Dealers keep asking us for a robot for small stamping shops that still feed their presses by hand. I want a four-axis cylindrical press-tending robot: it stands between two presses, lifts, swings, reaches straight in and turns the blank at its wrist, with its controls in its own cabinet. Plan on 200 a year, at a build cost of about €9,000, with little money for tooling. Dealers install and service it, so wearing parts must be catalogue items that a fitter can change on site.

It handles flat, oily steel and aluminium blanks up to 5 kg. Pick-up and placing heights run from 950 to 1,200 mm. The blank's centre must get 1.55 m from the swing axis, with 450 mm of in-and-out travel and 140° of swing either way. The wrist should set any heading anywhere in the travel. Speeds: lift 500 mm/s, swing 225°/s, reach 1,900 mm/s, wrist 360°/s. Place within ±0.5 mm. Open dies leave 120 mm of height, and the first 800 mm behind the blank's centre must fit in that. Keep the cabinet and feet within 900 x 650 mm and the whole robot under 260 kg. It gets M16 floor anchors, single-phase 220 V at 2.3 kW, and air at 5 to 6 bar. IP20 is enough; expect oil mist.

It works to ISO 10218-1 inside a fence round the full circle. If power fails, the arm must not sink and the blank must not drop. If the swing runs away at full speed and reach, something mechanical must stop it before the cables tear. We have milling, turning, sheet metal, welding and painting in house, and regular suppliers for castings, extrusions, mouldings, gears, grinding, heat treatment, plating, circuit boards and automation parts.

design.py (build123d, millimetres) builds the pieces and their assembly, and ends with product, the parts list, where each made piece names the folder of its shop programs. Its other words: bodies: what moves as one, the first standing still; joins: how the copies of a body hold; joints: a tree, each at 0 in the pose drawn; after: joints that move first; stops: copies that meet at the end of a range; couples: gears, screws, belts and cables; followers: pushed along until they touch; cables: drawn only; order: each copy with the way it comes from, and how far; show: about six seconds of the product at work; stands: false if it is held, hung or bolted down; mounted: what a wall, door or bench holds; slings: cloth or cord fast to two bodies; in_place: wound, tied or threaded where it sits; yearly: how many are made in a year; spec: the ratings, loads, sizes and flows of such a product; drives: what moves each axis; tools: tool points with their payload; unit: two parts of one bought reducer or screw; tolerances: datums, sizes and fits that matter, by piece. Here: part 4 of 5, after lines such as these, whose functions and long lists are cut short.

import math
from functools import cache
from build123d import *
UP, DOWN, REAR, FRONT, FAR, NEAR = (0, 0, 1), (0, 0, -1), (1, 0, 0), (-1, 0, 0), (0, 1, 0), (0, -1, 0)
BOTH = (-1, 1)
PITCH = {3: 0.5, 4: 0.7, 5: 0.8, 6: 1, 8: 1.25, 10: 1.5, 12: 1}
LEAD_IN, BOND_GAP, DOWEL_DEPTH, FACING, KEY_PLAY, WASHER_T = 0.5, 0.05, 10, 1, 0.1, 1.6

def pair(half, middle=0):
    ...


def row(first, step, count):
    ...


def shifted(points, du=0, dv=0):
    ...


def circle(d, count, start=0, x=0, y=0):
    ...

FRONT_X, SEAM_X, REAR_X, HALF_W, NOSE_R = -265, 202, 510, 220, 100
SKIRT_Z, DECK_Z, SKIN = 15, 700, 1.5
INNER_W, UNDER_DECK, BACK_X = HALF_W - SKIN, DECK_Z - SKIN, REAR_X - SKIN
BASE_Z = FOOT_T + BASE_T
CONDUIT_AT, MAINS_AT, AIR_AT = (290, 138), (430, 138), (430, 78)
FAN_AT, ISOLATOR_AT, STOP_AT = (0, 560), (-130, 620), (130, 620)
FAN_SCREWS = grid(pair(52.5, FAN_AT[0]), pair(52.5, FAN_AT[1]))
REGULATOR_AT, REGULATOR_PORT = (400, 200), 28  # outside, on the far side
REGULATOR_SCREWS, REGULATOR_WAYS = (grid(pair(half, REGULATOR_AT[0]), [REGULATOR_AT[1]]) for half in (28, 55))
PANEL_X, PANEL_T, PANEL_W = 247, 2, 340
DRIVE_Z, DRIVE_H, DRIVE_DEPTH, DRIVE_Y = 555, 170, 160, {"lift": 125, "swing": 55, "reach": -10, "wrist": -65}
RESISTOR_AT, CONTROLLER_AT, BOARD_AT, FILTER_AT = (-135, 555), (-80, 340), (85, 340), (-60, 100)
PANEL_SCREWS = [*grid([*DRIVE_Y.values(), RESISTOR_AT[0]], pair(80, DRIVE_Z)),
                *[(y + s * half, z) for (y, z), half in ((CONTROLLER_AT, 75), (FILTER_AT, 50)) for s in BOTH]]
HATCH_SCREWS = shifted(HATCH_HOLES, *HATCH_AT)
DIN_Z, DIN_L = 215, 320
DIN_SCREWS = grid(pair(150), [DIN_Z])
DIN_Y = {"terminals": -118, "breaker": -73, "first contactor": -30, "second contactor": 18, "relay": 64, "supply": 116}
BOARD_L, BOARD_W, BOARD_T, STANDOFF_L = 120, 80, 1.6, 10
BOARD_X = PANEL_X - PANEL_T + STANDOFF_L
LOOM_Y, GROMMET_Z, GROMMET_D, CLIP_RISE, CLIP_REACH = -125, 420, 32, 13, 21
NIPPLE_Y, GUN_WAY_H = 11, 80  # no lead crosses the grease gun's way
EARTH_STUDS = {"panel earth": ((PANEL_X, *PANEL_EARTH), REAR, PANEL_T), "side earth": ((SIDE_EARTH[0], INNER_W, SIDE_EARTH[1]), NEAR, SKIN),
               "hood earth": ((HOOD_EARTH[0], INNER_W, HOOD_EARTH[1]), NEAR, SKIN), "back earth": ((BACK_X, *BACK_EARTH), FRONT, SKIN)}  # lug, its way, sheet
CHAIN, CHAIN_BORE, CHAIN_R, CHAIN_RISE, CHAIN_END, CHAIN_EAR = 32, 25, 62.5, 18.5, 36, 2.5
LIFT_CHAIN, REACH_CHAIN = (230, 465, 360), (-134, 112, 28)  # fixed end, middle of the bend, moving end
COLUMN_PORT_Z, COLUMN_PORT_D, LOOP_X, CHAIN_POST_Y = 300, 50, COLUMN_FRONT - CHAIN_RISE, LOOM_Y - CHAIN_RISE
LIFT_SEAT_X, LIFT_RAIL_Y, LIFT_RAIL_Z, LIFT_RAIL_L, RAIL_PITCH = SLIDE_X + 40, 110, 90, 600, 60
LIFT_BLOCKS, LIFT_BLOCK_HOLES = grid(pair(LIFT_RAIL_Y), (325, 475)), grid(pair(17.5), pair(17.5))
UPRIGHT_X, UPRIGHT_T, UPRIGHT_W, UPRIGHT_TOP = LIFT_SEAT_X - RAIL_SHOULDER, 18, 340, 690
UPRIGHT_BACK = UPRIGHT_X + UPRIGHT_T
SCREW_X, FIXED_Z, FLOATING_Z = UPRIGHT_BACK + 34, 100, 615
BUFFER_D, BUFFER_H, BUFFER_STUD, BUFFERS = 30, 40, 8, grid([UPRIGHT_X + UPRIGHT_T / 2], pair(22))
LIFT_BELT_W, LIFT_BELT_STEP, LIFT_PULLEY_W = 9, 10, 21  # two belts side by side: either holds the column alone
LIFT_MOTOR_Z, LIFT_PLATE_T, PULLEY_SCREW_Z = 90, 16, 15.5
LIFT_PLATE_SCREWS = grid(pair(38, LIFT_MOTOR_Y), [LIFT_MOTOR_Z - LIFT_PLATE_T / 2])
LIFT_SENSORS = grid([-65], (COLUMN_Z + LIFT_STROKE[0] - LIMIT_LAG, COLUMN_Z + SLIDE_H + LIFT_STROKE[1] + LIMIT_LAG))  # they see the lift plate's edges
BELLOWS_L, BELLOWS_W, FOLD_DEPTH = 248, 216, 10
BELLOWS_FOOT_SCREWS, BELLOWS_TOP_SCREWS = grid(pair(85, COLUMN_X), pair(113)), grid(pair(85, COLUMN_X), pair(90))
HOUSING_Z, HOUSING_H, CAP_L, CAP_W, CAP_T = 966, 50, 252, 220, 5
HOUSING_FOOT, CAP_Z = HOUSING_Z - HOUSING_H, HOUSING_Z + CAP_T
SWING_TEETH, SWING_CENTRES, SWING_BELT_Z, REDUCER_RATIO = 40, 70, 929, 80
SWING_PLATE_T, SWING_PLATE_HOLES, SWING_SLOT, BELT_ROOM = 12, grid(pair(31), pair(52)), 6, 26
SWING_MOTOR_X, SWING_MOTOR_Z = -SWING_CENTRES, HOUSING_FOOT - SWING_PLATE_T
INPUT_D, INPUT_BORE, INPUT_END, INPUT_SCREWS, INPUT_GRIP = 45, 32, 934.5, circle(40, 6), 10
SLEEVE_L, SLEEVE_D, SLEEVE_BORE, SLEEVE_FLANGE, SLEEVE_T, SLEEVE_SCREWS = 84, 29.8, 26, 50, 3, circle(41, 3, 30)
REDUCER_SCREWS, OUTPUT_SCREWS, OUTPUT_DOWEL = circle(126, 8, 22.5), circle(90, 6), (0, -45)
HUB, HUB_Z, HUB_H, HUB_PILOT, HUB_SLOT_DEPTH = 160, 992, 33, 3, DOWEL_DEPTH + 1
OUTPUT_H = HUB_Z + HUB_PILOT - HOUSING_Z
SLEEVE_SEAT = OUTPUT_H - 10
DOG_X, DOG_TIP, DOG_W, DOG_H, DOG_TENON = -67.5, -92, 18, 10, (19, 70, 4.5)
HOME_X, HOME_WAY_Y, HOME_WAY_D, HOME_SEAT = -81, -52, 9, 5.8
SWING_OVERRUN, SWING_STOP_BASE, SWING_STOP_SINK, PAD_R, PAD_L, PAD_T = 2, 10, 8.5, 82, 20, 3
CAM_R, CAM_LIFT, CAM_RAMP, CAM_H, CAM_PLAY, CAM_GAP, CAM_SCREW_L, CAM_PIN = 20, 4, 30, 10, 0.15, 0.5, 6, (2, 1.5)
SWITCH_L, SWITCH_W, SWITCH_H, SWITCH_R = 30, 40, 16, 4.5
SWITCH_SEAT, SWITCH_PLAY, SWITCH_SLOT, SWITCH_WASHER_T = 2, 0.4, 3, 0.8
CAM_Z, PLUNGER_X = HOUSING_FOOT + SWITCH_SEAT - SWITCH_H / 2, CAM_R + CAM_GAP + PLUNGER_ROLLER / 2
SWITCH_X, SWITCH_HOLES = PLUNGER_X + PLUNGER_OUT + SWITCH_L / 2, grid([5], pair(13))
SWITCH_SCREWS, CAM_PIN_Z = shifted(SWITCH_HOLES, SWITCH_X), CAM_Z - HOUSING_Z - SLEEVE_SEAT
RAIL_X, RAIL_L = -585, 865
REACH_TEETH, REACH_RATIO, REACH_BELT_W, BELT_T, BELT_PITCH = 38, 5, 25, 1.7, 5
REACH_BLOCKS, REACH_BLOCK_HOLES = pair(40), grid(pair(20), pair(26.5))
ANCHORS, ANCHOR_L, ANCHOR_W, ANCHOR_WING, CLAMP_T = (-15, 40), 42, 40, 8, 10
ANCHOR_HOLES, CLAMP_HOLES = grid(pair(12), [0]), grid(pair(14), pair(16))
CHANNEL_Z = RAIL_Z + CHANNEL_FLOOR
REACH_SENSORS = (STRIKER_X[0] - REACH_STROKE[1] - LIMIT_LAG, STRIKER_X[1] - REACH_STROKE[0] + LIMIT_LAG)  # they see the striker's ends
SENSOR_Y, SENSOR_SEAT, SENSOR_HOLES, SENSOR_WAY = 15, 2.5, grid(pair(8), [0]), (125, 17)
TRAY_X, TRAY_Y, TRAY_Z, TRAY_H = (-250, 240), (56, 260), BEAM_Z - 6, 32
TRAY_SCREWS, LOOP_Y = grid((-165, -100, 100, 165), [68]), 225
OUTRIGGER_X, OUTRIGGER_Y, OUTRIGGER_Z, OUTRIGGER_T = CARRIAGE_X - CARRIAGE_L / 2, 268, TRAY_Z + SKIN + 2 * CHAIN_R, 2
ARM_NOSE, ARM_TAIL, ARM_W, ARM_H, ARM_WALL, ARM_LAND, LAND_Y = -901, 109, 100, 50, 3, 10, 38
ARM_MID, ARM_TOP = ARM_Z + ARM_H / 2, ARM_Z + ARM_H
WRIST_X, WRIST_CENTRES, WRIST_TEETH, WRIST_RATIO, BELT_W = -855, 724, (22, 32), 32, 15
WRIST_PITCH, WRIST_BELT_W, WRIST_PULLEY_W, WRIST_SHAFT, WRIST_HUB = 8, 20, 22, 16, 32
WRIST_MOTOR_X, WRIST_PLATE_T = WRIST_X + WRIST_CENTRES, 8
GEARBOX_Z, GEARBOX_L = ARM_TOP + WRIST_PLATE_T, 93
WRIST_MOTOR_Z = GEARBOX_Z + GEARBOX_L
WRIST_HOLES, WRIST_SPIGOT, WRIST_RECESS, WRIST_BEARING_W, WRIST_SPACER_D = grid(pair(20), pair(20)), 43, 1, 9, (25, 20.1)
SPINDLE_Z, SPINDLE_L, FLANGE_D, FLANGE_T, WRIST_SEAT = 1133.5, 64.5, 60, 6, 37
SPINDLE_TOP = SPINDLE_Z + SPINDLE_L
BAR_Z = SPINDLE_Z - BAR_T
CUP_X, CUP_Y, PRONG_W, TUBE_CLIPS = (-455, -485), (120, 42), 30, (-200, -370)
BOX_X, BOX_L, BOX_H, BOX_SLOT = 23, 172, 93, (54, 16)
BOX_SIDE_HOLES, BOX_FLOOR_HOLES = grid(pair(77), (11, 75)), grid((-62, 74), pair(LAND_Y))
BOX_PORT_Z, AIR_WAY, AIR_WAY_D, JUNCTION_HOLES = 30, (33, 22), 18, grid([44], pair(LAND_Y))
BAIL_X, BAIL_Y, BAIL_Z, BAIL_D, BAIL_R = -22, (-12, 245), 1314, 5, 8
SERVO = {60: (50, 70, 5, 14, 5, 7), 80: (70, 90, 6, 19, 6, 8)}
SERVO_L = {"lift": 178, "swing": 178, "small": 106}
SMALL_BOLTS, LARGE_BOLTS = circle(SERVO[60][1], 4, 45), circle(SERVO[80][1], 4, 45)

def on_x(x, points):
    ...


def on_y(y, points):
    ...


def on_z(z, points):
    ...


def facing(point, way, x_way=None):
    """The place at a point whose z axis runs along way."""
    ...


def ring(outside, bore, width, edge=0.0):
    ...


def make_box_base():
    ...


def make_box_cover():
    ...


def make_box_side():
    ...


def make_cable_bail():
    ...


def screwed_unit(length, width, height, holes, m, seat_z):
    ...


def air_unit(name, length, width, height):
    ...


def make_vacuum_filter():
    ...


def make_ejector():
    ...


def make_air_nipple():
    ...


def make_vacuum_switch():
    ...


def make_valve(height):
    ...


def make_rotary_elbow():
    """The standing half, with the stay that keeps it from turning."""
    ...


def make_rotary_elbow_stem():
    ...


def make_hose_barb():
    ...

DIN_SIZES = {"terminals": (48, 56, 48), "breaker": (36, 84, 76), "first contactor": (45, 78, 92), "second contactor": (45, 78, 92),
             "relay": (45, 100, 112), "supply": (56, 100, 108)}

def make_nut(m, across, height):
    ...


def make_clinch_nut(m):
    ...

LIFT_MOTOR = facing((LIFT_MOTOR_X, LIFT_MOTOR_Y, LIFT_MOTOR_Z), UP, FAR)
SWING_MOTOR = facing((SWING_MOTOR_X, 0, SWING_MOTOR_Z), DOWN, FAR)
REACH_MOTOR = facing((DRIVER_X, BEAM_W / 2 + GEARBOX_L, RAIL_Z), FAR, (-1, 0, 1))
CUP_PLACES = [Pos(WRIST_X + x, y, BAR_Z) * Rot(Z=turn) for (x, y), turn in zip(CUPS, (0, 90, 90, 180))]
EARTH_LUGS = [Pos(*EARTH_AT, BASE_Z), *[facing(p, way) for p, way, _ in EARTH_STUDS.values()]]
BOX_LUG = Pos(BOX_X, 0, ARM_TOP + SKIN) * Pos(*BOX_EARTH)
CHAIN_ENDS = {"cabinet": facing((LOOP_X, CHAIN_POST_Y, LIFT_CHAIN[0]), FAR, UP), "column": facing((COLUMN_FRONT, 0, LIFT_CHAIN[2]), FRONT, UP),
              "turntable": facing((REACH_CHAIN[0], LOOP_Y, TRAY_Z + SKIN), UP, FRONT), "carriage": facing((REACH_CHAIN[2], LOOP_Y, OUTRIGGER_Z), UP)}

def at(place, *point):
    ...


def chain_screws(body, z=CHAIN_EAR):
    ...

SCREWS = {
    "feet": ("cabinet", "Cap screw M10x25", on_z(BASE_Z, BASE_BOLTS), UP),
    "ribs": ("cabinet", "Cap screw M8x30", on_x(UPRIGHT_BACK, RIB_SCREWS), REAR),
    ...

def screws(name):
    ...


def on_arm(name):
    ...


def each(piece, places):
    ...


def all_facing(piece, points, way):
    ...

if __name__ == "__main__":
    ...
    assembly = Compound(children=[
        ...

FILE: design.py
        Pos(WRIST_X, 0, SPINDLE_TOP) * make_rotary_elbow(),  # Rotary elbow-1
        Pos(WRIST_X, 0, SPINDLE_TOP) * make_rotary_elbow_stem(),  # Rotary elbow stem-1
        facing((WRIST_X - FLANGE_D / 2, 0, SPINDLE_Z + FLANGE_T / 2), FRONT) * make_hose_barb(),  # Hose barb-1
        Pos(BOX_X, 0, ARM_TOP) * make_box_base(),  # Box base-1
        *each(make_clinch_nut(3), [facing(p, (0, -s, 0)) for s in BOTH for p in on_y(s * (ARM_W / 2 - 2 * SKIN), shifted(BOX_SIDE_HOLES, BOX_X, ARM_TOP))]),  # Clinch nut M3
        Pos(BOX_X, 0, ARM_TOP) * make_box_cover(),  # Box cover-1
        Pos(BOX_X, ARM_W / 2, ARM_TOP) * make_box_side(),  # Box side-1
        Pos(BOX_X + JUNCTION_HOLES[0][0], 0, ARM_TOP + SKIN) * screwed_unit(24, 88, 45, shifted(JUNCTION_HOLES, -JUNCTION_HOLES[0][0]), 4, 6),  # Junction block-1
        Pos(BAIL_X, 0, BAIL_Z) * make_cable_bail(),  # Cable bail-1
        on_arm("filter") * make_vacuum_filter(),  # Vacuum filter-1
        on_arm("ejector") * make_ejector(),  # Ejector-1
        facing(at(on_arm("ejector"), 30, 0, 11), REAR) * make_air_nipple(),  # Air nipple-1
        on_arm("switch") * make_vacuum_switch(),  # Vacuum switch-1
        on_arm("valve") * make_valve(32),  # Vacuum valve-1
        on_arm("blow-off") * make_valve(42),  # Release valve-1
        on_arm("tee") * air_unit("tee", 28, 14, 20),  # Air tee-1

        *each(make_nut(5, 8, 4.7), [*(facing(p, DOWN) for p in chain_screws("carriage", -OUTRIGGER_T)),
                                    Pos(BAIL_X, BAIL_Y[1], OUTRIGGER_Z), facing((BAIL_X, BAIL_Y[1], OUTRIGGER_Z - OUTRIGGER_T), DOWN)]),  # Nut M5
        *all_facing(ring(9, 4.3, SWITCH_WASHER_T), on_z(CAM_Z - SWITCH_H / 2, SWITCH_SCREWS), DOWN),  # Washer M4
        *all_facing(ring(10, 5.3, 1), on_z(ARM_TOP, shifted(WRIST_HOLES, WRIST_X)), UP),  # Washer M5
        *all_facing(ring(12, 6.4, WASHER_T), on_z(SWING_MOTOR_Z, shifted(SWING_PLATE_HOLES, SWING_MOTOR_X)), DOWN),  # Washer M6
        *all_facing(ring(16, 8.4, WASHER_T), on_x(UPRIGHT_X, LIFT_PLATE_SCREWS), FRONT),  # Washer M8
        *screws("Button screw M3x6"),  # Button screw M3x6
        *screws("Button screw M4x8"),  # Button screw M4x8
        *screws("Button screw M4x10"),  # Button screw M4x10
        *screws("Button screw M5x6"),  # Button screw M5x6
        *screws("Button screw M5x10"),  # Button screw M5x10
        *screws("Button screw M5x12"),  # Button screw M5x12
        *screws("Button screw M5x16"),  # Button screw M5x16
        *screws("Button screw M8x20"),  # Button screw M8x20
        *screws("Cap screw M3x8"),  # Cap screw M3x8
        *screws("Cap screw M3x16"),  # Cap screw M3x16
        *screws("Cap screw M3x20"),  # Cap screw M3x20
        *screws("Cap screw M4x10"),  # Cap screw M4x10
        *screws("Cap screw M4x12"),  # Cap screw M4x12
        *screws("Cap screw M4x16"),  # Cap screw M4x16
        *screws("Cap screw M4x25"),  # Cap screw M4x25
        *screws("Cap screw M4x35"),  # Cap screw M4x35
        *screws("Cap screw M5x12"),  # Cap screw M5x12
        *screws("Cap screw M5x16"),  # Cap screw M5x16
        *screws("Cap screw M5x20"),  # Cap screw M5x20
        *screws("Cap screw M5x70"),  # Cap screw M5x70
        *screws("Cap screw M6x10"),  # Cap screw M6x10
        *screws("Cap screw with thread lock M6x10"),  # Cap screw with thread lock M6x10
        *screws("Cap screw M6x14"),  # Cap screw M6x14
        *screws("Cap screw M6x16"),  # Cap screw M6x16
        *screws("Cap screw M6x18"),  # Cap screw M6x18
        *screws("Cap screw M6x20"),  # Cap screw M6x20
        *screws("Cap screw M6x25"),  # Cap screw M6x25
        *screws("Cap screw M8x16"),  # Cap screw M8x16
        *screws("Cap screw M8x20"),  # Cap screw M8x20
        *screws("Cap screw M8x30"),  # Cap screw M8x30
        *screws("Cap screw M8x60"),  # Cap screw M8x60
        *screws("Cap screw M10x25"),  # Cap screw M10x25
        *screws("Cap screw M10x40"),  # Cap screw M10x40
        *screws("Countersunk screw M4x10"),  # Countersunk screw M4x10
        *screws("Countersunk screw M4x12"),  # Countersunk screw M4x12
        *screws("Countersunk screw M5x16"),  # Countersunk screw M5x16
        *screws("Countersunk screw M8x30"),  # Countersunk screw M8x30
        *screws("Levelling screw M10x16"),  # Levelling screw M10x16
        *screws("Set screw M5x8"),  # Set screw M5x8
        *screws("Set screw M5x20"),  # Set screw M5x20
        *screws("Set screw M6x20"),  # Set screw M6x20
    ])


# Wiring

def copies(name, *numbers):
    return [f"{name}-{k}" for k in numbers]


def first(*names):
    return [f"{name}-1" for name in names]


def lead(d, finish, *stations, radius=0):
    """A cable through corners (body, point), each rounded to radius or to more than three diameters."""
    bodies, points = [body for body, _ in stations], [Vector(p) for _, p in stations]
    legs = [b - a for a, b in zip(points, points[1:])]
    ways = [leg.normalized() for leg in legs]
    through = [(bodies[0], points[0], ways[0])]
    for k in range(1, len(legs)):
        back = (radius or 3.3 * d) * math.tan(math.radians(ways[k - 1].get_angle(ways[k])) / 2)
        through.append((bodies[k], points[k] - ways[k - 1] * back, ways[k - 1]))
        if back > 0.5:
            through.append((bodies[k], points[k] + ways[k] * back, ways[k]))
    through.append((bodies[-1], points[-1], ways[-1]))
    return {"d": d, "finish": finish, "through": [[body, tuple(p), tuple(way)] for body, p, way in through]}


def along(body, *points):
    return [(body, p) for p in points]


def lying(*points):
    """Stations of a cable that lies in free curves."""
    near = zip([points[0], *points], [*points[1:], points[-1]])
    return [["cabinet", p, tuple((Vector(b) - Vector(a)).normalized())] for p, (a, b) in zip(points, near)]


def jumper(d, finish, a, b, x=0):
    """A wire between two terminals that face the rear panel."""
    x = x or max(a[0], b[0]) + 4 * d + 6
    return lead(d, finish, *along("cabinet", a, (x, *a[1:]), (x, *b[1:]), b))


def twins(*wires):
    """Each blue 24 V wire with its white return beside it."""
    backs = [{**wire, "finish": "white plastic", "through": [[body, (x, y + 3.8, z - 1), way] for body, (x, y, z), way in wire["through"]]} for wire in wires]
    return [*wires, *backs]


def din(name, dy=0, dz=0):
    return (PANEL_X + DIN_SIZES[name][2], DIN_Y[name] + dy, DIN_Z + dz)

def drive_plug(axis, dz):
    return (PANEL_X + DRIVE_DEPTH, DRIVE_Y[axis], DRIVE_Z + dz)


def board_pad(u, v):
    return (BOARD_X + BOARD_T, BOARD_AT[0] + u, BOARD_AT[1] + v)


def unit_face(spot, depth, dy=0, dz=0):
    return (PANEL_X + depth, spot[0] + dy, spot[1] + dz)


def regulator_tube(k):
    """From the regulator's outlet (0) or inlet (1) to the corner over its grommet."""
    (x, z), y = REGULATOR_WAYS[k], HALF_W + REGULATOR_PORT
    return [(REGULATOR_AT[0] + 20 * BOTH[k], y, z), (x, y, z)]


# Terminals of the I/O board, from its middle
BOARD_PLUGS = {"supply": (-44, -31), "brake": (-28, -31), "arm": (14, -31), "controller": (-44, 31), "sensors": (14, 31)}
POWER, ENCODER, SIGNAL, AIR, MAINS, LOW = "#e8703a plastic", "#2f7a3c plastic", "dark grey plastic", "black plastic", "black rubber", "blue plastic"
SAFETY = "yellow plastic"
TRAY_RUN, UPPER_RUN, PORT_Z = TRAY_Z + SKIN + CHAIN_RISE, OUTRIGGER_Z + CHAIN_RISE, ARM_TOP + BOX_PORT_Z
JUNCTION_X, DRIVE_FOOT = BOX_X + JUNCTION_HOLES[0][0], DRIVE_Z - DRIVE_H / 2 + 12
LOOM_TURN_X, UNDER_SWING_MOTOR = REACH_CHAIN[2] - 42, SWING_MOTOR_Z - SERVO_L["swing"] - 50
BEND = circle(2 * CHAIN_R / math.cos(math.radians(15)), 12, -75)[:6]
LIFT_BEND = [(LOOP_X, LOOM_Y + CHAIN_R + v, LIFT_CHAIN[1] + u) for u, v in BEND]
REACH_BEND = [(REACH_CHAIN[1] + u, LOOP_Y, TRAY_RUN + CHAIN_R + v) for u, v in BEND]
LOOM = [
    *along("cabinet", (PANEL_X + 8, LOOM_Y, GROMMET_Z), (200, LOOM_Y, GROMMET_Z), (200, LOOM_Y, BASE_Z + CLIP_RISE),
           (LOOP_X, LOOM_Y, BASE_Z + CLIP_RISE), *LIFT_BEND[:3]),
    *along("column", *LIFT_BEND[3:], (LOOP_X, 0, COLUMN_PORT_Z - 7), (0, 0, COLUMN_PORT_Z - 7), (0, 0, 560)),
    *along("turntable", (0, 0, HUB_Z + 20), (0, 115, HUB_Z + 20), (-80, 115, TRAY_RUN), (-220, 115, TRAY_RUN), (-220, LOOP_Y, TRAY_RUN),
           *REACH_BEND[:3]),
    *along("carriage", *REACH_BEND[3:], (LOOM_TURN_X, LOOP_Y, UPPER_RUN), (LOOM_TURN_X, 160, UPPER_RUN), (BOX_X, 80, PORT_Z),
           (BOX_X, 8, PORT_Z), (JUNCTION_X - 12, 8, PORT_Z)),
]
TO_SWING, TO_HUB, TO_REACH = 13, 14, 17


def strand(angle, radius=8):
    """The loom's corners for the one cable that lies at this angle about its middle."""
    points = [Vector(p) for _, p in LOOM]
    ways = [(b - a).normalized() for a, b in zip(points, points[1:])]
    aside, corners = Vector(0, *circle(2 * radius, 1, angle)[0]), []
    for (body, _), p, before, after in zip(LOOM, points, [ways[0], *ways], [*ways, ways[-1]]):
        mitre = (before + after).normalized()
        corner = aside - before * (aside.dot(mitre) / before.dot(mitre))
        aside = corner - after * corner.dot(after)
        corners.append((body, tuple(p + corner)))
    return corners


def drag_chain(fixed, moving, bend):
    """The round chain that carries the loom through a rolling bend, from bracket to bracket."""
    a, b = (min((at(CHAIN_ENDS[body], x, 0, CHAIN_RISE) for x in pair(CHAIN_END / 2)), key=lambda p: math.dist(p, bend[0])) for body in (fixed, moving))
    return lead(CHAIN, "black plastic", *along(fixed, a, *bend[:3]), *along(moving, *bend[3:], b), radius=CHAIN_R - 5)


def from_drive(axis, x, corners):
    """From the plug under a drive into the loom."""
    _, y, z = corners[0][1]
    return [*along("cabinet", (x, DRIVE_Y[axis], DRIVE_FOOT), (x, DRIVE_Y[axis], z), (x, y, z)), *corners[1:]]


def from_face(plug, x, corners):
    _, y, z = corners[0][1]
    return [*along("cabinet", plug, (x, *plug[1:]), (x, y, z)), *corners[1:]]


def motor_leads():
    lift_power, lift_encoder = at(LIFT_MOTOR, 45, 13, SERVO_L["lift"] - 14), at(LIFT_MOTOR, 55, -3, SERVO_L["lift"] - 4)
    swing_power, swing_encoder = at(SWING_MOTOR, 45, 13, SERVO_L["swing"] - 14), at(SWING_MOTOR, 55, -3, SERVO_L["swing"] - 4)
    small, leads = SERVO_L["small"], []
    for d, finish, x, dz, plug in ((6, POWER, 300, 6, lift_power), (5, ENCODER, 330, -6, lift_encoder)):
        z = GROMMET_Z + dz
        leads.append(lead(d, finish, *along("cabinet", (x, -LOOM_Y, DRIVE_FOOT), (x, -LOOM_Y, z), (plug[0], -LOOM_Y, z), (*plug[:2], plug[2] + 40), plug)))
    for d, finish, x, angle, plug in ((6, POWER, 370, 0, swing_power), (5, ENCODER, 385, 45, swing_encoder)):
        leads.append(lead(d, finish, *from_drive("swing", x, strand(angle)[:TO_SWING]), *along("column", (*plug[:2], UNDER_SWING_MOTOR), plug)))
    # The reach leads leave their plugs along the motor, away from the drag chain
    for d, finish, x, angle, plug, turn in ((6, POWER, 335, 90, (35, 13, small - 28), 25), (5, ENCODER, 350, 135, (45, -3, small - 14), 40)):
        corner = at(REACH_MOTOR, *plug[:2], turn)
        ends = (-220, corner[1], TRAY_Z + 5), (205, corner[1], TRAY_Z + 5), corner, at(REACH_MOTOR, *plug)
        leads.append(lead(d, finish, *from_drive("reach", x, strand(angle)[:TO_REACH]), *along("turntable", *ends)))
    for d, finish, x, angle in ((6, POWER, 300, 180), (5, ENCODER, 315, 225)):
        leads.append(lead(d, finish, *from_drive("wrist", x, strand(angle))))
    top, side, crown = ARM_TOP + SKIN + 45, WRIST_MOTOR_X + 34, WRIST_MOTOR_Z + small
    leads.append(lead(6, POWER, *along("carriage", (JUNCTION_X, -3, top), (JUNCTION_X, -3, 1276), (side + 10, -3, 1276), (side, -22, 1298),
                                       (side, -23, crown + 6), (side, 17, crown + 6), (side, 17, crown - 14))))
    leads.append(lead(5, ENCODER, *along("carriage", (JUNCTION_X, 4, top), (JUNCTION_X, 4, 1268), (side, 3, 1268), (side, -8, 1300),
                                         (side, -8, crown - 27), (side + 8, -4, crown - 14))))
    return leads


def cabinet_wires():
    switch_x, (mx, mz), (cx, cz) = BACK_X - 45, MAINS_AT, CONDUIT_AT
    iy, iz = ISOLATOR_AT
    mains = lead(8, MAINS, *along("cabinet", (switch_x + 20, iy - 12, iz - 25), (switch_x + 20, iy - 12, 400), (mx, -160, 260), (mx, -160, mz), (mx, -252, mz)))
    mains["through"] += lying((mx, -252, mz), (mx, -285, 118), (mx, -335, 68), (mx, -400, 18), (mx, -460, 4), (mx, -620, 4), (465, -725, 4), (535, -748, 30),
                              (575, -700, 4), (560, -655, 4), (515, -655, 4), (520, -700, 4), (600, -765, 4))[1:]
    conduit = {"d": 21, "finish": MAINS, "through": [["cabinet", (cx, -HALF_W - 24, cz), NEAR], ["cabinet", (cx, -HALF_W - 44, cz), NEAR], *lying(
        (cx, -264, cz), (cx, -320, 114), (cx, -385, 68), (283, -460, 22), (235, -555, 11), (160, -598, 12), (125, -560, 52), (180, -535, 84),
        (265, -552, 75), (345, -617, 42), (442, -672, 20), (544, -761, 11))[1:]]}
    brake, swing_brake = (at(motor, 45, 17, SERVO_L[axis] - 14) for motor, axis in ((LIFT_MOTOR, "lift"), (SWING_MOTOR, "swing")))
    neighbours, (air_x, air_z) = (("wrist", "reach"), ("reach", "swing"), ("swing", "lift")), REGULATOR_WAYS[1]
    wires = [
        mains, conduit,
        lead(8, MAINS, *along("cabinet", (switch_x + 20, iy + 12, iz - 25), (switch_x + 20, DIN_Y["breaker"], DIN_Z + 14), din("breaker", 0, 14))),
        jumper(6, MAINS, din("breaker", 0, -14), unit_face(FILTER_AT, 42, -28)),
        jumper(6, MAINS, unit_face(FILTER_AT, 42, 28, 10), din("first contactor", -5, -14)),
        jumper(6, MAINS, din("first contactor", 0, 14), din("second contactor", 0, 14)),
        jumper(6, MAINS, din("second contactor", 0, -14), din("terminals", 0, -14), 390),
        *[jumper(6, MAINS, din("terminals", dy, 14), drive_plug(axis, -45)) for dy, axis in zip(row(18, -12, 4), DRIVE_Y)],
        jumper(5, MAINS, unit_face(FILTER_AT, 42, 28, -10), din("supply", 0, -14)),
        jumper(4, MAINS, drive_plug("lift", 50), unit_face(RESISTOR_AT, 22, 0, 50)),
        *[jumper(4, MAINS, drive_plug(a, 60), drive_plug(b, 40)) for a, b in neighbours],  # DC link
        *twins(jumper(2, LOW, din("supply", -18, 14), din("relay", 0, 14)),
               jumper(2, LOW, din("supply", -6, 14), unit_face(CONTROLLER_AT, 45, 50, -35)),
               jumper(2, LOW, din("supply", 6, 14), board_pad(*BOARD_PLUGS["supply"])),
               jumper(2, LOW, din("supply", 18, 14), (BACK_X - 25, 42, FAN_AT[1] - 55), 450),
               *[jumper(2, LOW, din("relay", 0, dz), din(name, 12, dz - 8)) for name, dz in (("first contactor", -2), ("second contactor", -9))],
               jumper(2, LOW, din("relay", 0, -17), board_pad(BOARD_PLUGS["brake"][0] + 7.6, BOARD_PLUGS["brake"][1]))),
        lead(5, SIGNAL, *along("cabinet", din("relay", 0, 4), (442, DIN_Y["relay"], DIN_Z + 4), (442, *STOP_AT), (switch_x, *STOP_AT))),
        jumper(5, SIGNAL, unit_face(CONTROLLER_AT, 45, 50, 31), board_pad(*BOARD_PLUGS["controller"])),
        jumper(5, SIGNAL, unit_face(CONTROLLER_AT, 45, 30, 35), drive_plug("wrist", 0), 445),
        *[jumper(5, SIGNAL, drive_plug(a, 16), drive_plug(b, 0)) for a, b in neighbours],
        jumper(4, SIGNAL, din("relay", 14, 14), drive_plug("lift", 21), 455),  # control supply and quick stop of the drives
        *[jumper(4, SIGNAL, drive_plug(b, -7), drive_plug(a, 8), 445) for a, b in neighbours],
        jumper(4, SIGNAL, din("relay", -14, 14), unit_face(CONTROLLER_AT, 45, 30, -35)),  # tells the controller of a stop
        *[jumper(3, SIGNAL, din("relay", -14, dz), din(name, -14, dz), 398) for name, dz in (("first contactor", 5), ("second contactor", -3))],  # mirror contacts
        lead(8, SIGNAL, *along("cabinet", (cx, -HALF_W - 24, cz + 4), (cx, -172, cz + 4), (cx + 50, -165, 260), (cx + 50, -125, CONTROLLER_AT[1]), unit_face(CONTROLLER_AT, 45, -45))),
        # Safety cable: guard door, pendant stop and enabling switch, press line stop, and the reset button outside the guard
        lead(7, SAFETY, *along("cabinet", (cx, -HALF_W - 24, cz - 4), (cx, -172, cz - 4), (415, -150, cz - 4), (415, *din("relay", 14, -14)[1:]), din("relay", 14, -14))),
        lead(8, AIR, *along("cabinet", (AIR_AT[0], -HALF_W + 10, AIR_AT[1]), (AIR_AT[0], 60, AIR_AT[1]), (air_x, 160, air_z), *regulator_tube(1)[::-1])),
        lead(3, LOW, *from_face(board_pad(BOARD_PLUGS["brake"][0] + 15.2, BOARD_PLUGS["brake"][1]), 295, strand(270, 3)[:TO_SWING]),
             *along("column", (*swing_brake[:2], UNDER_SWING_MOTOR), swing_brake)),
        lead(3, LOW, *from_face(board_pad(*BOARD_PLUGS["brake"]), 285, along("cabinet", (PANEL_X, 132, GROMMET_Z), (brake[0], 132, GROMMET_Z), (*brake[:2], 300), brake))),
    ]
    for k, (y, z) in enumerate(LIFT_SENSORS):
        level, crossing, x = GROMMET_Z - 2 + 4 * k, pair(GUN_WAY_H / 2, GROMMET_Z)[k], 230 - 6 * k
        corners = along("cabinet", (PANEL_X, 117, level), (x, 117, level), (x, 117, crossing), (x, y, crossing), (x, y, z), (UPRIGHT_BACK + 14, y, z))
        wires.append(lead(3, SIGNAL, *from_face(board_pad(BOARD_PLUGS["sensors"][0] + 7.6 * k, BOARD_PLUGS["sensors"][1]), 280, corners)))
    return wires


def earth_wires():
    """From the mains' earth terminal to the frame, from there to the panel and each cover, and from the panel to the box on the arm."""
    frame, *lugs = [(at(lug, 14, 0, 10), at(lug, 14, 0, 28)) for lug in EARTH_LUGS]
    terminal = (BACK_X - 10, ISOLATOR_AT[0], ISOLATOR_AT[1] - 25)
    past_post = [(440, 174, 55), (100, 174, 55)]
    runs = [[terminal, (*terminal[:2], 160), *frame[::-1]]]
    runs += [[*frame, *(past_post if name == "hood earth" else []), *lug[::-1]] for name, lug in zip(EARTH_STUDS, lugs)]
    to_box = [*from_face(lugs[0][0], 420, strand(90, 3)[:-1]), *along("carriage", at(BOX_LUG, 14, 0, 28), at(BOX_LUG, 14, 0, 10))]
    return [lead(3, "#9bb52a plastic", *stations) for stations in (*(along("cabinet", *run) for run in runs), to_box)]


def arm_wires():
    def on(name, *point):
        return at(on_arm(name), *point)

    def cup(k, x):
        return at(CUP_PLACES[k], x, 0, -4)

    face, wall, low = JUNCTION_X - 12, BOX_X - BOX_L / 2, ARM_TOP + AIR_WAY[1]
    under, tube_z, turn_x = HUB_Z + 20, SPINDLE_Z + FLANGE_T / 2, cup(0, 28)[0]
    wires = [
        lead(6, AIR, *along("cabinet", *regulator_tube(0)), *from_face((REGULATOR_WAYS[0][0], 175, REGULATOR_AT[1]), 400, strand(270)[:-1]),
             *along("carriage", (wall + 55, 8, low), (wall + 20, 30.5, low), (wall - 8, 30.5, low), (-125, 35, low), (-165, 35, low), on("tee", 14, 0, 16))),
        lead(6, AIR, *along("carriage", on("tee", 3, -7, 10), on("tee", 3, -2 * LAND_Y, 10), on("valve", 15, 0, 10))),
        lead(5, SIGNAL, *from_face(board_pad(*BOARD_PLUGS["arm"]), 305, strand(315))),
        lead(3, SIGNAL, *from_face(board_pad(BOARD_PLUGS["sensors"][0] + 15.2, BOARD_PLUGS["sensors"][1]), 300, strand(210, 3.3)[:TO_SWING]),
             *along("column", (HOME_X, HOME_WAY_Y, UNDER_SWING_MOTOR), (HOME_X, HOME_WAY_Y, CAP_Z + 6), (HOME_X, -30, CAP_Z + 6))),
        lead(3, SIGNAL, *from_face(board_pad(BOARD_PLUGS["sensors"][0] + 22.8, BOARD_PLUGS["sensors"][1]), 310, strand(150, 3.3)[:TO_HUB]),
             *along("turntable", (0, 98, under), (SENSOR_WAY[0], 98, under), (*SENSOR_WAY, under), (*SENSOR_WAY, CHANNEL_Z + 5), (REACH_SENSORS[1] - 13.5, SENSOR_WAY[1], CHANNEL_Z + 3))),
        lead(3, SIGNAL, *along("turntable", (REACH_SENSORS[1] - 13.5, SENSOR_Y - 3, CHANNEL_Z + 2), (REACH_SENSORS[0] + 13.5, SENSOR_Y - 3, CHANNEL_Z + 2))),
        *[lead(3, SIGNAL, *along("carriage", (face, -22, z - 12), (0, -22, z - 12), (wall + 30, 36, z - 12), (wall + 12, 36, z), (wall - 8, 36, z), (-125, 41, z),
                                 (-175, 41, z), (-215, -LAND_Y, z + 7), on("valve", 5, 0, z + 7 - ARM_TOP))) for z in pair(1.6, low)],
        lead(4, AIR, *along("carriage", on("valve", 0, 9, 11), on("valve", 0, 30, 11), on("ejector", 41, 30, 11), on("ejector", 41, 5.5, 11))),
        lead(4, AIR, *along("carriage", on("tee", -14, 0, 7), on("blow-off", 15, 0, 7))),
        lead(4, AIR, *along("carriage", on("blow-off", -15, 0, 9), on("ejector", -22, 2 * LAND_Y, 9), on("ejector", -22, 9, 9))),
        lead(4, AIR, *along("carriage", on("ejector", 0, 9, 17), on("ejector", 0, 42, 17), on("switch", 0, 42, 17), on("switch", 0, 12, 17))),
        *[lead(1.5, finish, *along("carriage", on("valve", -5, dy, 29), (-262, dy - 30, low + 11), (-285, dy, low + 31 - dy), (-325, dy + 30, low + 17), on("blow-off", 5, dy, 39)))
          for finish, dy in (("#8a3b32 plastic", 0), (SIGNAL, 3))],
        *[lead(1.5, SIGNAL, *along("carriage", on("valve", 0, dy, 32), on("valve", 0, dy, 39), on("switch", 5, dy + 6, 39), on("switch", 5, dy + 6, 28))) for dy in (-2, 0, 2)],
        lead(4, "clear", *along("carriage", on("filter", 0, 7, 6), on("filter", 0, LAND_Y + 30, 2.2), (WRIST_X + 110, 30, ARM_TOP + 2.2),
                                (WRIST_X + 45, 0, SPINDLE_TOP + 2.75), (WRIST_X + 7, 0, SPINDLE_TOP + 2.75))),
        lead(4, "clear", *along("hand", (WRIST_X - FLANGE_D / 2 - 9, 0, tube_z), (turn_x, 0, tube_z), (turn_x, 50, tube_z), (turn_x, 80, BAR_Z - 4),
                                cup(0, 28), cup(0, 8))),
        lead(4, "clear", *along("hand", cup(0, -8), cup(0, CUP_X[1] - CUP_X[0]), cup(1, 8))),
        lead(4, "clear", *along("hand", cup(1, -8), cup(2, 8))),
        lead(4, "clear", *along("hand", cup(2, -8), cup(3, CUP_X[0] - CUP_X[1]), cup(3, 8))),
    ]
    return wires


def overtravel_wires():
    """From the swing's overtravel switch to the safety relay, and from there to the swing drive's safe torque off."""
    bend_y = SWITCH_W / 2 + 20
    to_switch = along("column", (SWITCH_X, bend_y, UNDER_SWING_MOTOR), (SWITCH_X, bend_y, CAM_Z), (SWITCH_X, SWITCH_W / 2, CAM_Z))
    return [lead(4, SAFETY, *from_face(din("relay", 14, -4), 378, strand(0, 3)[:TO_SWING]), *to_switch),
            jumper(4, SAFETY, din("relay", 14, 5), drive_plug("swing", 21), 461)]


# Parts list

def screw_names(joint):
    kind, count = SCREWS[joint][1], 0
    for name, (_, other, points, _) in SCREWS.items():
        if name == joint:
            return copies(kind, *row(count + 1, 1, len(points)))
        count += len(points) * (other == kind)


def screws_of(body):
    return [name for joint in SCREWS if SCREWS[joint][0] == body for name in screw_names(joint)]


def made(material, finish, *names):
    return {name: {"folder": name.lower().replace(" ", "_"), "material": material, "finish": finish} for name in names}


def bought(name, finish, grams, material="steel", **more):
    return {"bought": name, "finish": finish, "material": material, "grams": grams, **more}


def threads(d, points, way, length, pitch=0, male=False):
    return [{"male": male, "d": d, "pitch": pitch or PITCH[d], "from": p, "to": tuple(Vector(p) + Vector(way) * length)} for p in points]


def stud(d, length, pitch=0):
    return threads(d, [(0, 0, 0)], DOWN, length, pitch, True)


def nut_thread(d, length, pitch):
    return threads(d, [(0, 0, 0)], UP, length, pitch)


def hub_thread(bore, hub):
    return threads(5, [(-hub / 2, 0, PULLEY_SCREW_Z)], REAR, (hub - bore) / 2)


def put(names, way=UP, travel=80):
    return {"put": [names] if isinstance(names, str) else names, "from": way, "travel": travel}


def start(*names):
    return {"put": list(names)}


def fasten(*joints):
    return [put(screw_names(joint), SCREWS[joint][3], int(SCREWS[joint][1].split("x")[-1]) + 15) for joint in joints]


def group(name, way, travel, *steps):
    return [{"group": name, "steps": list(steps)}, put("@" + name, way, travel)]


def earth_steps(name):
    k, way = list(EARTH_STUDS).index(name) + 1, EARTH_STUDS[name][1]
    return [*fasten(name), put(f"Earth lug-{k + 1}", way, 20), put(f"Earth nut-{k}", way, 20)]


def pulley_steps(k, housing):
    """A pulley, its shaft and both bearings go into an end block; k is 1 for the driver and 2 for the idler."""
    steps = [start(housing), put(f"Reach pulley-{k}", FRONT if k == 1 else REAR),
             *group(f"keyed shaft {k}", NEAR, 80, start(f"Pulley shaft-{k}"), put(f"Pulley key-{k}", REAR, 20))]
    for n, way in ((2 * k - 1, NEAR), (2 * k, FAR)):
        steps += [put(f"Pulley spacer-{n}", way, 40), put([f"Pulley bearing inner-{n}", f"Pulley bearing outer-{n}"], way, 40)]
    return steps


WHITE, YELLOW, GREY, BLACK, BRIGHT = "#d5d1c6 paint", "#e5a22b paint", "#55565a paint", "#2b2b2d paint", "aluminium"
S235, DC01, ALLOY = "mild steel S235", "steel DC01", "aluminium 6061-T6"
LARGE_SERVO = "AC servo motor 220 V 750 W 2.39 Nm 3000 rpm, 24 V holding brake 4 Nm, absolute encoder"
SMALL_SERVO = "AC servo motor 220 V 400 W 1.27 Nm 3000 rpm, absolute encoder"
REDUCER = f"hollow strain wave reducer, size 32, {REDUCER_RATIO}:1, 153 Nm, 395 Nm peak, greased and sealed, cross-roller bearing for 580 Nm"
REACH_UNIT = f"planetary gearbox PLF60 {REACH_RATIO}:1"
WRIST_UNIT = f"planetary gearbox, 60 frame, {WRIST_RATIO}:1, 44 Nm, taper-roller output for 3000 N radial"
WRIST_BEARING, ELBOW = "angular-contact ball bearing 7904, 20 x 37 x 9, sealed", "rotary air elbow M8 with stay"
BALL_SCREW, FIXED_UNIT, FLOATING_UNIT = "ball screw 25 x 10 with DIN 69051 flanged nut, allowed 3000 rpm, ends machined", "BK20 angular-contact bearing unit", "BF20 ball bearing unit"
OVERTRAVEL = "safety limit switch 24 V, sprung roller plunger, 2 NC with positive opening, slotted fixing"
BELLOWS = f"pleated bellows {BELLOWS_L} x {BELLOWS_W}, coated cloth, 70 to 450 long, with a zip down one side and end frames in halves"
STANDARDS = {"Cap": "ISO4762", "Button": "ISO7380", "Countersunk": "ISO10642", "Set": "ISO4026", "Levelling": "ISO4017"}
PANEL_NUTS, BOX_NUTS = copies("Clinch nut M4", *row(7, 1, len(PANEL_SCREWS + DIN_SCREWS + HATCH_SCREWS))), copies("Clinch nut M3", *row(1, 1, 8))
PLATED = ("Button screw M5x10", "Button screw M4x8", "Button screw M3x6", "Levelling screw M10x16")

product = {
    "name": "Four-axis cylindrical press-tending robot",
    "yearly": 200,
    "pieces": {
        **made(S235, GREY, "Foot", "Base plate", "Upright", "Rib", "Near post", "Far post", "Crossbar", "Column", "Lift plate", "Chain post"),
        **made(DC01, WHITE, "Front shell", "Front deck", "Latch plate", "Near side", "Far side", "Rear deck", "Rear panel"),
        **made(DC01, YELLOW, "End cover", "Box base", "Box cover", "Box side"),
        **made(S235, YELLOW, "Column plate"),
        **made(S235, "zinc steel", "Tool bar"),
        **made("galvanised steel DX51D", "zinc steel", "Electrical panel", "Hatch cover", "Loom tray"),
        **made(DC01, GREY, "Loom outrigger"),
        **made(ALLOY, BRIGHT, "Nut bracket", "Lift motor plate", "Swing housing", "Hub block", "Saddle", "Side plate", "Top plate",
               "Belt anchor", "Wrist housing", "Wrist motor plate", "Swing motor plate", "Striker", "Buffer abutment", "Jack bar"),
        **made(ALLOY, "black anodised", "Front block", "Rear block", "Roller fork"),
        **made("aluminium 6063-T6", BRIGHT, "Beam", "Arm"),
        **made("steel C45", "steel", "Pulley shaft", "Pulley spacer", "Wrist spacer"),
        **made("steel C45", "blackened steel", "Swing dog", "Swing stop", "Wrist spindle"),
        **made("acetal (POM)", "black plastic", "Cable sleeve", "Steady roller"),
        **made("brass C360", "brass", "Roller axle"),
        **made("stainless steel 304", "stainless steel", "Cable bail"),
        **made("FR4", "green plastic", "IO board"),
        "Nose cap": {"folder": "arm_cap", "material": DC01, "finish": YELLOW},
        "Tail cap": {"folder": "arm_cap", "material": DC01, "finish": "#cfd2d2 paint"},
        **made("alloy steel 42CrMo4", "blackened steel", "Friction shoe", "Shoe nut"),
        **made(ALLOY, BRIGHT, "Overtravel cam"),
        "Lift servo": bought(LARGE_SERVO, BLACK, 3100),
        "Lift rotor": bought(LARGE_SERVO, "steel", 700),
        "Swing servo": bought(LARGE_SERVO, BLACK, 3100),
        "Swing rotor": bought(LARGE_SERVO, "steel", 700),
        "Small servo": bought(SMALL_SERVO, BLACK, 1000),
        "Small rotor": bought(SMALL_SERVO, "steel", 300),
        "Reducer case": bought(REDUCER, "steel", 1150),
        "Reducer input": bought(REDUCER, "steel", 230, threads=threads(3, on_z(INPUT_END - HOUSING_Z, INPUT_SCREWS), UP, 8)),
        "Reducer output": bought(REDUCER, "chrome", 1900, threads=threads(8, on_z(OUTPUT_H, OUTPUT_SCREWS), DOWN, 15) + threads(3, on_z(SLEEVE_SEAT, SLEEVE_SCREWS), DOWN, 7)),
        "Reach gearbox": bought(REACH_UNIT, BRIGHT, 450, threads=threads(5, on_z(GEARBOX_L, circle(SERVO[60][1], 4)), DOWN, 12)),
        "Reach gearbox ring": bought(REACH_UNIT, BLACK, 200),
        "Reach gearbox input": bought(REACH_UNIT, "steel", 150),
        "Reach gearbox output": bought(REACH_UNIT, "steel", 200),
        "Wrist gearbox": bought(WRIST_UNIT, BRIGHT, 500, threads=threads(5, on_z(GEARBOX_L, SMALL_BOLTS), DOWN, 12) + threads(5, on_z(0, SMALL_BOLTS), UP, 8)),
        "Wrist gearbox ring": bought(WRIST_UNIT, BLACK, 200),
        "Wrist gearbox input": bought(WRIST_UNIT, "steel", 150),
        "Wrist gearbox output": bought(WRIST_UNIT, "steel", 250),
        "Ball screw": bought(BALL_SCREW, "steel", 2000, threads=threads(20, [(0, 0, FIXED_Z)], DOWN, 17, 1, True)),
        "Ball nut": bought(BALL_SCREW, "steel", 600),
        "Fixed support": bought(FIXED_UNIT, "blackened steel", 1100),
        "Fixed support ring": bought(FIXED_UNIT, "steel", 150),
        "Floating support": bought(FLOATING_UNIT, "blackened steel", 750),
        "Floating support ring": bought(FLOATING_UNIT, "steel", 80),
        "Screw locknut": bought("precision locknut M20x1", "blackened steel", 40, threads=nut_thread(20, 11, 1)),
        "Spindle locknut": bought("locknut KM4 M20x1", "steel", 20, threads=nut_thread(20, 6, 1)),  # set with threadlocker
        "Lift rail": bought(f"linear guide rail HGR25 x {LIFT_RAIL_L}", "steel", 1930),
        "Lift block": bought("linear guide ball carriage HGH25CA", "steel", 510, threads=threads(6, on_z(40, LIFT_BLOCK_HOLES), DOWN, 8)),
        "Reach rail": bought(f"linear guide rail HGR20 x {RAIL_L}", "steel", 1910),
        "Reach block": bought("linear guide ball carriage HGW20CC", "blackened steel", 400, threads=threads(6, on_z(30, REACH_BLOCK_HOLES), DOWN, 10)),
        "Screw pulley": bought(f"timing pulley HTD 30-5M, {LIFT_PULLEY_W} wide, no flanges, bore 17 keyed", "steel", 290, threads=hub_thread(17, 36)),
        "Lift pulley": bought(f"timing pulley HTD 30-5M, {LIFT_PULLEY_W} wide, bore 19 keyed", "steel", 310, threads=hub_thread(19, 36)),
        "Reach pulley": bought("timing pulley HTD 38-5M-25, flanged, bore 25 keyed", BRIGHT, 165, "aluminium"),
        "Swing pulley": bought("timing pulley HTD 40-5M-15, bore 19 keyed", BRIGHT, 160, "aluminium", threads=hub_thread(19, 36)),
        "Reducer pulley": bought("timing pulley HTD 40-5M-15, no flanges, bore 32, six screw holes", BRIGHT, 85, "aluminium"),
        "Wrist pulley": bought("timing pulley GT 22-8M-20, bore 16 keyed", "steel", 420, threads=hub_thread(WRIST_SHAFT, WRIST_HUB)),
        "Spindle pulley": bought("timing pulley GT 32-8M-20, flanged, bore 20 keyed", BRIGHT, 295, "aluminium 7075-T6"),
        "Lift belt": bought(f"timing belt HTD 350-5M-{LIFT_BELT_W}", "black rubber", 13, "rubber"),
        "Reach belt": bought("timing belt HTD 5M-25, steel cord, 1910 long", "black rubber", 200, "rubber"),
        "Swing belt": bought("timing belt HTD 340-5M-15", "black rubber", 21, "rubber"),
        "Wrist belt": bought("timing belt GT 1664-8M-20, carbon cord", "black rubber", 160, "rubber"),
        "Belt clamp": bought("toothed clamp plate 5M-25", "zinc steel", 120, threads=threads(4, on_z(0, CLAMP_HOLES), DOWN, CLAMP_T)),
        "Pulley bearing inner": {"bought": "BEARING 6005"},
        "Pulley bearing outer": {"bought": "BEARING 6005"},
        "Wrist bearing inner": bought(WRIST_BEARING, "steel", 14),
        "Wrist bearing outer": bought(WRIST_BEARING, "steel", 23),
        "Bearing shim": bought("shim washer DIN 988 40x50x0.5", "steel", 3),
        "Circlip": bought("circlip DIN 472 47x1.75", "steel", 6, "spring steel", flexible=True),
        "Pulley key": bought("parallel key DIN 6885 A 8x7x22", "steel", 9),
        "Screw key": bought("parallel key DIN 6885 A 5x5x22", "steel", 4),
        "Spindle key": bought("parallel key DIN 6885 A 6x6x20", "steel", 5),
        "Bellows": bought(BELLOWS, "#101116 cloth", 450, "cloth"),
        "Bellows lower frame": bought(BELLOWS, "black paint", 175),
        "Bellows upper frame": bought(BELLOWS, "black paint", 215, threads=threads(4, on_z(0, BELLOWS_TOP_SCREWS[:2]), UP, 4)),
        "Buffer": bought(f"polyurethane buffer {BUFFER_D} x {BUFFER_H}, 90 Shore A, with M{BUFFER_STUD} stud", "black rubber", 45, "rubber", threads=stud(BUFFER_STUD, 10)),
        "Reach buffer": bought("polyurethane buffer 30 x 40, 90 Shore A, with M8 stud", "black rubber", 45, "rubber", threads=stud(8, 10)),
        "Swing buffer": bought(f"polyurethane pad {PAD_L} x {DOG_H} x {PAD_T}, 95 Shore A", "black rubber", 0.7, "rubber"),
        "Overtravel switch": bought(OVERTRAVEL, "yellow plastic", 40, "PBT"),
        "Overtravel plunger": bought(OVERTRAVEL, "steel", 9),
        "Cam screw": bought(f"dog-point set screw ISO 4028 M3x{CAM_SCREW_L}, with thread lock", "blackened steel", 0.25,
                            threads=threads(3, [(0, 0, 0)], UP, CAM_SCREW_L - CAM_PIN[1], male=True)),
        "Lift sensor": bought("inductive proximity sensor M12x1 24 V, range 4 mm, with locknut", "chrome", 45, threads=stud(12, 50)),
        "Home sensor": bought("flat inductive proximity sensor 60 x 18, 24 V, range 5 mm", "#e0a020 plastic", 30, "PBT"),
        "Reach sensor": bought("flat inductive proximity sensor 27 x 10, 24 V, range 3 mm on all metals", "black plastic", 15, "PBT"),
        "Large drive": bought("servo drive 220 V for 750 W, 17 A peak, safe torque off, DC link terminals, 24 V control supply", "dark grey plastic", 1300, "aluminium"),
        "Small drive": bought("servo drive 220 V for 400 W, 10 A peak, DC link terminals, 24 V control supply", "dark grey plastic", 900, "aluminium"),
        "Braking resistor": bought("braking resistor 50 ohm for 150 J a second, with thermal cut-out", BRIGHT, 300, "aluminium"),
        "Motion controller": bought("four-axis motion controller 24 V 10 W", "dark grey plastic", 550),
        "Mains filter": bought("mains filter 250 V 20 A", "zinc steel", 350),
        "Air regulator": bought("air filter regulator G1/4 with gauge, drain and venting shut-off", BRIGHT, 250, "aluminium"),
        "DIN rail": bought(f"DIN rail 35 x 7.5 x {DIN_L}", "zinc steel", 110),
        "Terminal block": bought("distribution terminal block 32 A, DIN rail clip", "grey plastic", 120, "PA6"),
        "Breaker": bought("circuit breaker 2-pole C16, DIN rail clip", "white plastic", 220, "PA6"),
        "Contactor": bought("contactor 18 A, coil 24 V, mirror contact, DIN rail clip", "grey plastic", 480, "PA6"),
        "Safety relay": bought("configurable safety relay 24 V, four two-channel inputs, monitored reset, instant and delayed outputs, DIN rail clip", "yellow plastic", 350, "PA6"),
        "Power supply": bought("power supply 220 V to 24 V 5 A, DIN rail clip", BRIGHT, 600, "aluminium"),
        "Fan": bought("fan 120 x 25, 24 V 4 W", "black plastic", 160, "PBT", threads=threads(4, on_z(0, shifted(FAN_SCREWS, -FAN_AT[0], -FAN_AT[1])), UP, 25)),
        # Both 22 mm heads are held by a ring nut, and their contacts clip on
        "Stop button": bought("emergency stop button head 22 mm", "red plastic", 40, "PA6", threads=stud(22, 14, 1)),

        "Stop contacts": bought("stop switch contact block 2 NC", "black plastic", 45, "PA6", threads=nut_thread(22, 15, 1)),
        "Isolator knob": bought("isolator handle 22 mm", "red plastic", 50, "PA6", threads=stud(22, 14, 1)),
        "Isolator switch": bought("mains isolator switch 2-pole 25 A with earth terminal", "black plastic", 130, "PA6", threads=nut_thread(22, 15, 1)),
        "Junction block": bought("junction block with keyed sockets", "grey plastic", 110, "PA6"),
        "Cable gland": bought("cable gland M16x1.5", "black plastic", 8, "PA6", threads=stud(16, 10, 1.5)),
        "Gland nut": bought("gland locknut M16x1.5", "black plastic", 2, "PA6", threads=nut_thread(16, 5, 1.5)),
        "Conduit gland": bought("conduit gland M25x1.5", "black plastic", 25, "PA6", threads=stud(25, 10, 1.5)),
        "Conduit nut": bought("gland locknut M25x1.5", "black plastic", 4, "PA6", threads=nut_thread(25, 6, 1.5)),
        "Air inlet": bought("bulkhead air fitting M16x1 for 8 mm tube", "chrome", 35, "brass", threads=stud(16, 10, 1)),
        "Air inlet nut": bought("bulkhead locknut M16x1", "chrome", 6, "brass", threads=nut_thread(16, 5, 1)),
        "Grommet": bought("rubber grommet for a 32 hole", "black rubber", 4, "rubber"),
        "Small grommet": bought("rubber grommet for an 18 hole", "black rubber", 2, "rubber"),
        "Column grommet": bought("rubber grommet for a 50 hole", "black rubber", 9, "rubber"),
        "Tray grommet": bought("rubber grommet strip, 265 long", "black rubber", 3, "rubber"),
        "Slot grommet": bought("rubber grommet strip, 60 long", "black rubber", 1, "rubber"),
        "Cable bush": bought("rubber cable bush for a 9 hole", "black rubber", 0.3, "rubber"),
        "Earth lug": bought("earth ring lug for an M5 screw, with serrated lock washer", "brass", 4, "brass"),
        "Chain end": bought(f"end bracket with strain relief for a round {CHAIN} mm drag chain", "black plastic", 27, "PA6"),
        "Loom clip": bought("cable P-clip 24", "zinc steel", 12),
        "Cable tie": bought("cable tie 3 x 300", "white plastic", 1, "PA6", flexible=True),
        "Loom tie": bought("cable tie 4 x 400", "white plastic", 1.8, "PA6", flexible=True),
        "Vacuum filter": bought("vacuum filter, push-in ports", "#c9c6c4 plastic", 15, "PC"),
        "Ejector": bought("vacuum ejector, 1.3 nozzle, with check valve", "white plastic", 35, "PBT", threads=threads(8, [(30, 0, 11)], FRONT, 3, 0.75)),
        "Air nipple": bought("push-in air elbow M8x0.75", "brass", 12, "brass", threads=stud(8, 3, 0.75)),
        "Vacuum switch": bought("digital vacuum sensor 24 V", "black plastic", 45, "PBT"),
        "Vacuum valve": bought("solenoid valve 3/2 normally open, 24 V 1 W", "white plastic", 50, "PBT"),
        "Release valve": bought("solenoid valve 2/2, 24 V 1 W", "#b9bbbd plastic", 55, "PBT"),
        "Air tee": bought("air tee block, push-in ports 6, 6 and 4", "black plastic", 12, "PBT"),
        "Rotary elbow": bought(ELBOW, "chrome", 9, "brass"),
        "Rotary elbow stem": bought(ELBOW, "chrome", 4, "brass", threads=stud(8, 6)),
        "Tube clip": bought("self-adhesive clip for 4 mm tube", "white plastic", 0.3, "PA6"),
        "Hose barb": bought("hose barb M3 for 4 mm tube", "brass", 1, "brass", threads=stud(3, 4)),
        **{f"{place} suction cup": bought(f"suction cup 80 NBR, treaded for oiled sheet, on M8 {holder} holder", "black rubber", 65, "rubber NBR", threads=threads(8, [(0, 0, 0)], UP, 8, male=True))
           for place, holder in (("Inner", "tee"), ("Outer", "elbow"))},
        "Dowel": {"bought": "ISO2338 6x20"},
        "Tool dowel": {"bought": "ISO2338 6x12"},
        "Clinch nut M3": {"bought": "CLINCH M3"},
        "Clinch nut M4": {"bought": "CLINCH M4"},
        "Clinch nut M5": {"bought": "CLINCH M5"},
        "Standoff": {"bought": f"STANDOFF M3x{STANDOFF_L}"},
        "Washer M4": {"bought": "ISO7089 M4"},
        "Washer M5": {"bought": "ISO7089 M5", "finish": "blackened steel"},
        "Washer M6": {"bought": "ISO7089 M6"},
        "Washer M8": {"bought": "ISO7089 M8"},
        "Earth nut": {"bought": "ISO4032 M5"},
        "Nut M5": {"bought": "ISO4032 M5"},
        **{name: {"bought": f"{STANDARDS[name.split()[0]]} {name.split()[-1]}", "finish": "zinc steel" if name in PLATED else "blackened steel"}
           for _, name, _, _ in SCREWS.values()},
    },
    "bodies": {
        "cabinet": first("Base plate"),
        "lift screw": first("Ball screw", "Fixed support ring", "Floating support ring", "Screw locknut", "Screw key", "Screw pulley") + screws_of("lift screw"),
        "lift rotor": first("Lift rotor", "Lift pulley") + screws_of("lift rotor"),
        "column": first("Column", "Lift plate", "Nut bracket", "Ball nut", "Swing housing", "Swing servo", "Reducer case", "Column plate", "Home sensor", "Swing stop",
                        "Swing motor plate", "Swing belt", "Bellows", "Bellows upper frame", "Cable bush", "Column grommet", "Friction shoe", "Shoe nut", "Overtravel switch")
        + copies("Lift block", 1, 2, 3, 4) + copies("Buffer", 1, 2, 3, 4) + copies("Swing buffer", 1, 2) + copies("Dowel", 6, 7) + copies("Washer M6", 1, 2, 3, 4)
        + copies("Washer M4", 1, 2) + ["Chain end-2", "Bellows upper frame-2"] + screws_of("column"),
        "overtravel plunger": first("Overtravel plunger"),
        "swing rotor": first("Swing rotor", "Swing pulley") + screws_of("swing rotor"),
        "reducer input": first("Reducer input", "Reducer pulley") + screws_of("reducer input"),
        "turntable": first("Reducer output", "Cable sleeve", "Hub block", "Swing dog", "Saddle", "Beam", "Front block", "Rear block", "End cover", "Reach belt",
                           "Reach gearbox", "Reach gearbox ring", "Small servo", "Roller fork", "Roller axle", "Loom tray", "Tray grommet", "Bearing shim", "Overtravel cam", "Cam screw")
        + copies("Dowel", 1, 2, 3) + copies("Reach buffer", 1, 2) + copies("Buffer abutment", 1, 2) + copies("Reach sensor", 1, 2) + copies("Pulley bearing outer", 1, 2, 3, 4)
        + copies("Circlip", 1, 2, 3) + copies("Reach rail", 1, 2) + copies("Clinch nut M5", 9, 10) + ["Chain end-3"] + screws_of("turntable"),
        "reach pulley": first("Reach pulley", "Pulley shaft", "Pulley key", "Reach gearbox output") + copies("Pulley spacer", 1, 2) + copies("Pulley bearing inner", 1, 2),
        "reach idler": ["Reach pulley-2", "Pulley shaft-2", "Pulley key-2"] + copies("Pulley spacer", 3, 4) + copies("Pulley bearing inner", 3, 4),
        "reach rotor": first("Small rotor", "Reach gearbox input"),
        "roller": first("Steady roller"),
        "carriage": first("Top plate", "Loom outrigger", "Arm", "Nose cap", "Tail cap", "Wrist belt", "Wrist motor plate", "Wrist gearbox", "Wrist gearbox ring",
                          "Box base", "Box cover", "Box side", "Junction block", "Cable bail", "Vacuum filter", "Ejector", "Air nipple", "Vacuum switch", "Vacuum valve", "Release valve",
                          "Striker", "Jack bar", "Air tee", "Rotary elbow", "Loom tie")
        + [copy for name in ("Side plate", "Belt anchor", "Belt clamp", "Wrist housing", "Wrist bearing outer", "Cable tie") for copy in copies(name, 1, 2)]
        + copies("Reach block", 1, 2, 3, 4) + copies("Dowel", 4, 5) + copies("Nut M5", 1, 2, 3, 4) + copies("Washer M5", 1, 2, 3, 4)
        + ["Small servo-2", "Chain end-4", "Grommet-4", "Small grommet-1", "Slot grommet-1", "Earth lug-6"] + BOX_NUTS + screws_of("carriage"),
        "wrist pulley": first("Wrist pulley", "Wrist gearbox output") + screws_of("wrist pulley"),
        "wrist rotor": ["Small rotor-2", "Wrist gearbox input-1"],
        "hand": first("Wrist spindle", "Spindle pulley", "Spindle key", "Spindle locknut", "Tool bar", "Tool dowel", "Rotary elbow stem", "Hose barb", "Outer suction cup")
        + copies("Inner suction cup", 1, 2, 3)
        + [copy for name in ("Wrist spacer", "Wrist bearing inner", "Tube clip") for copy in copies(name, 1, 2)] + screws_of("hand"),
    },
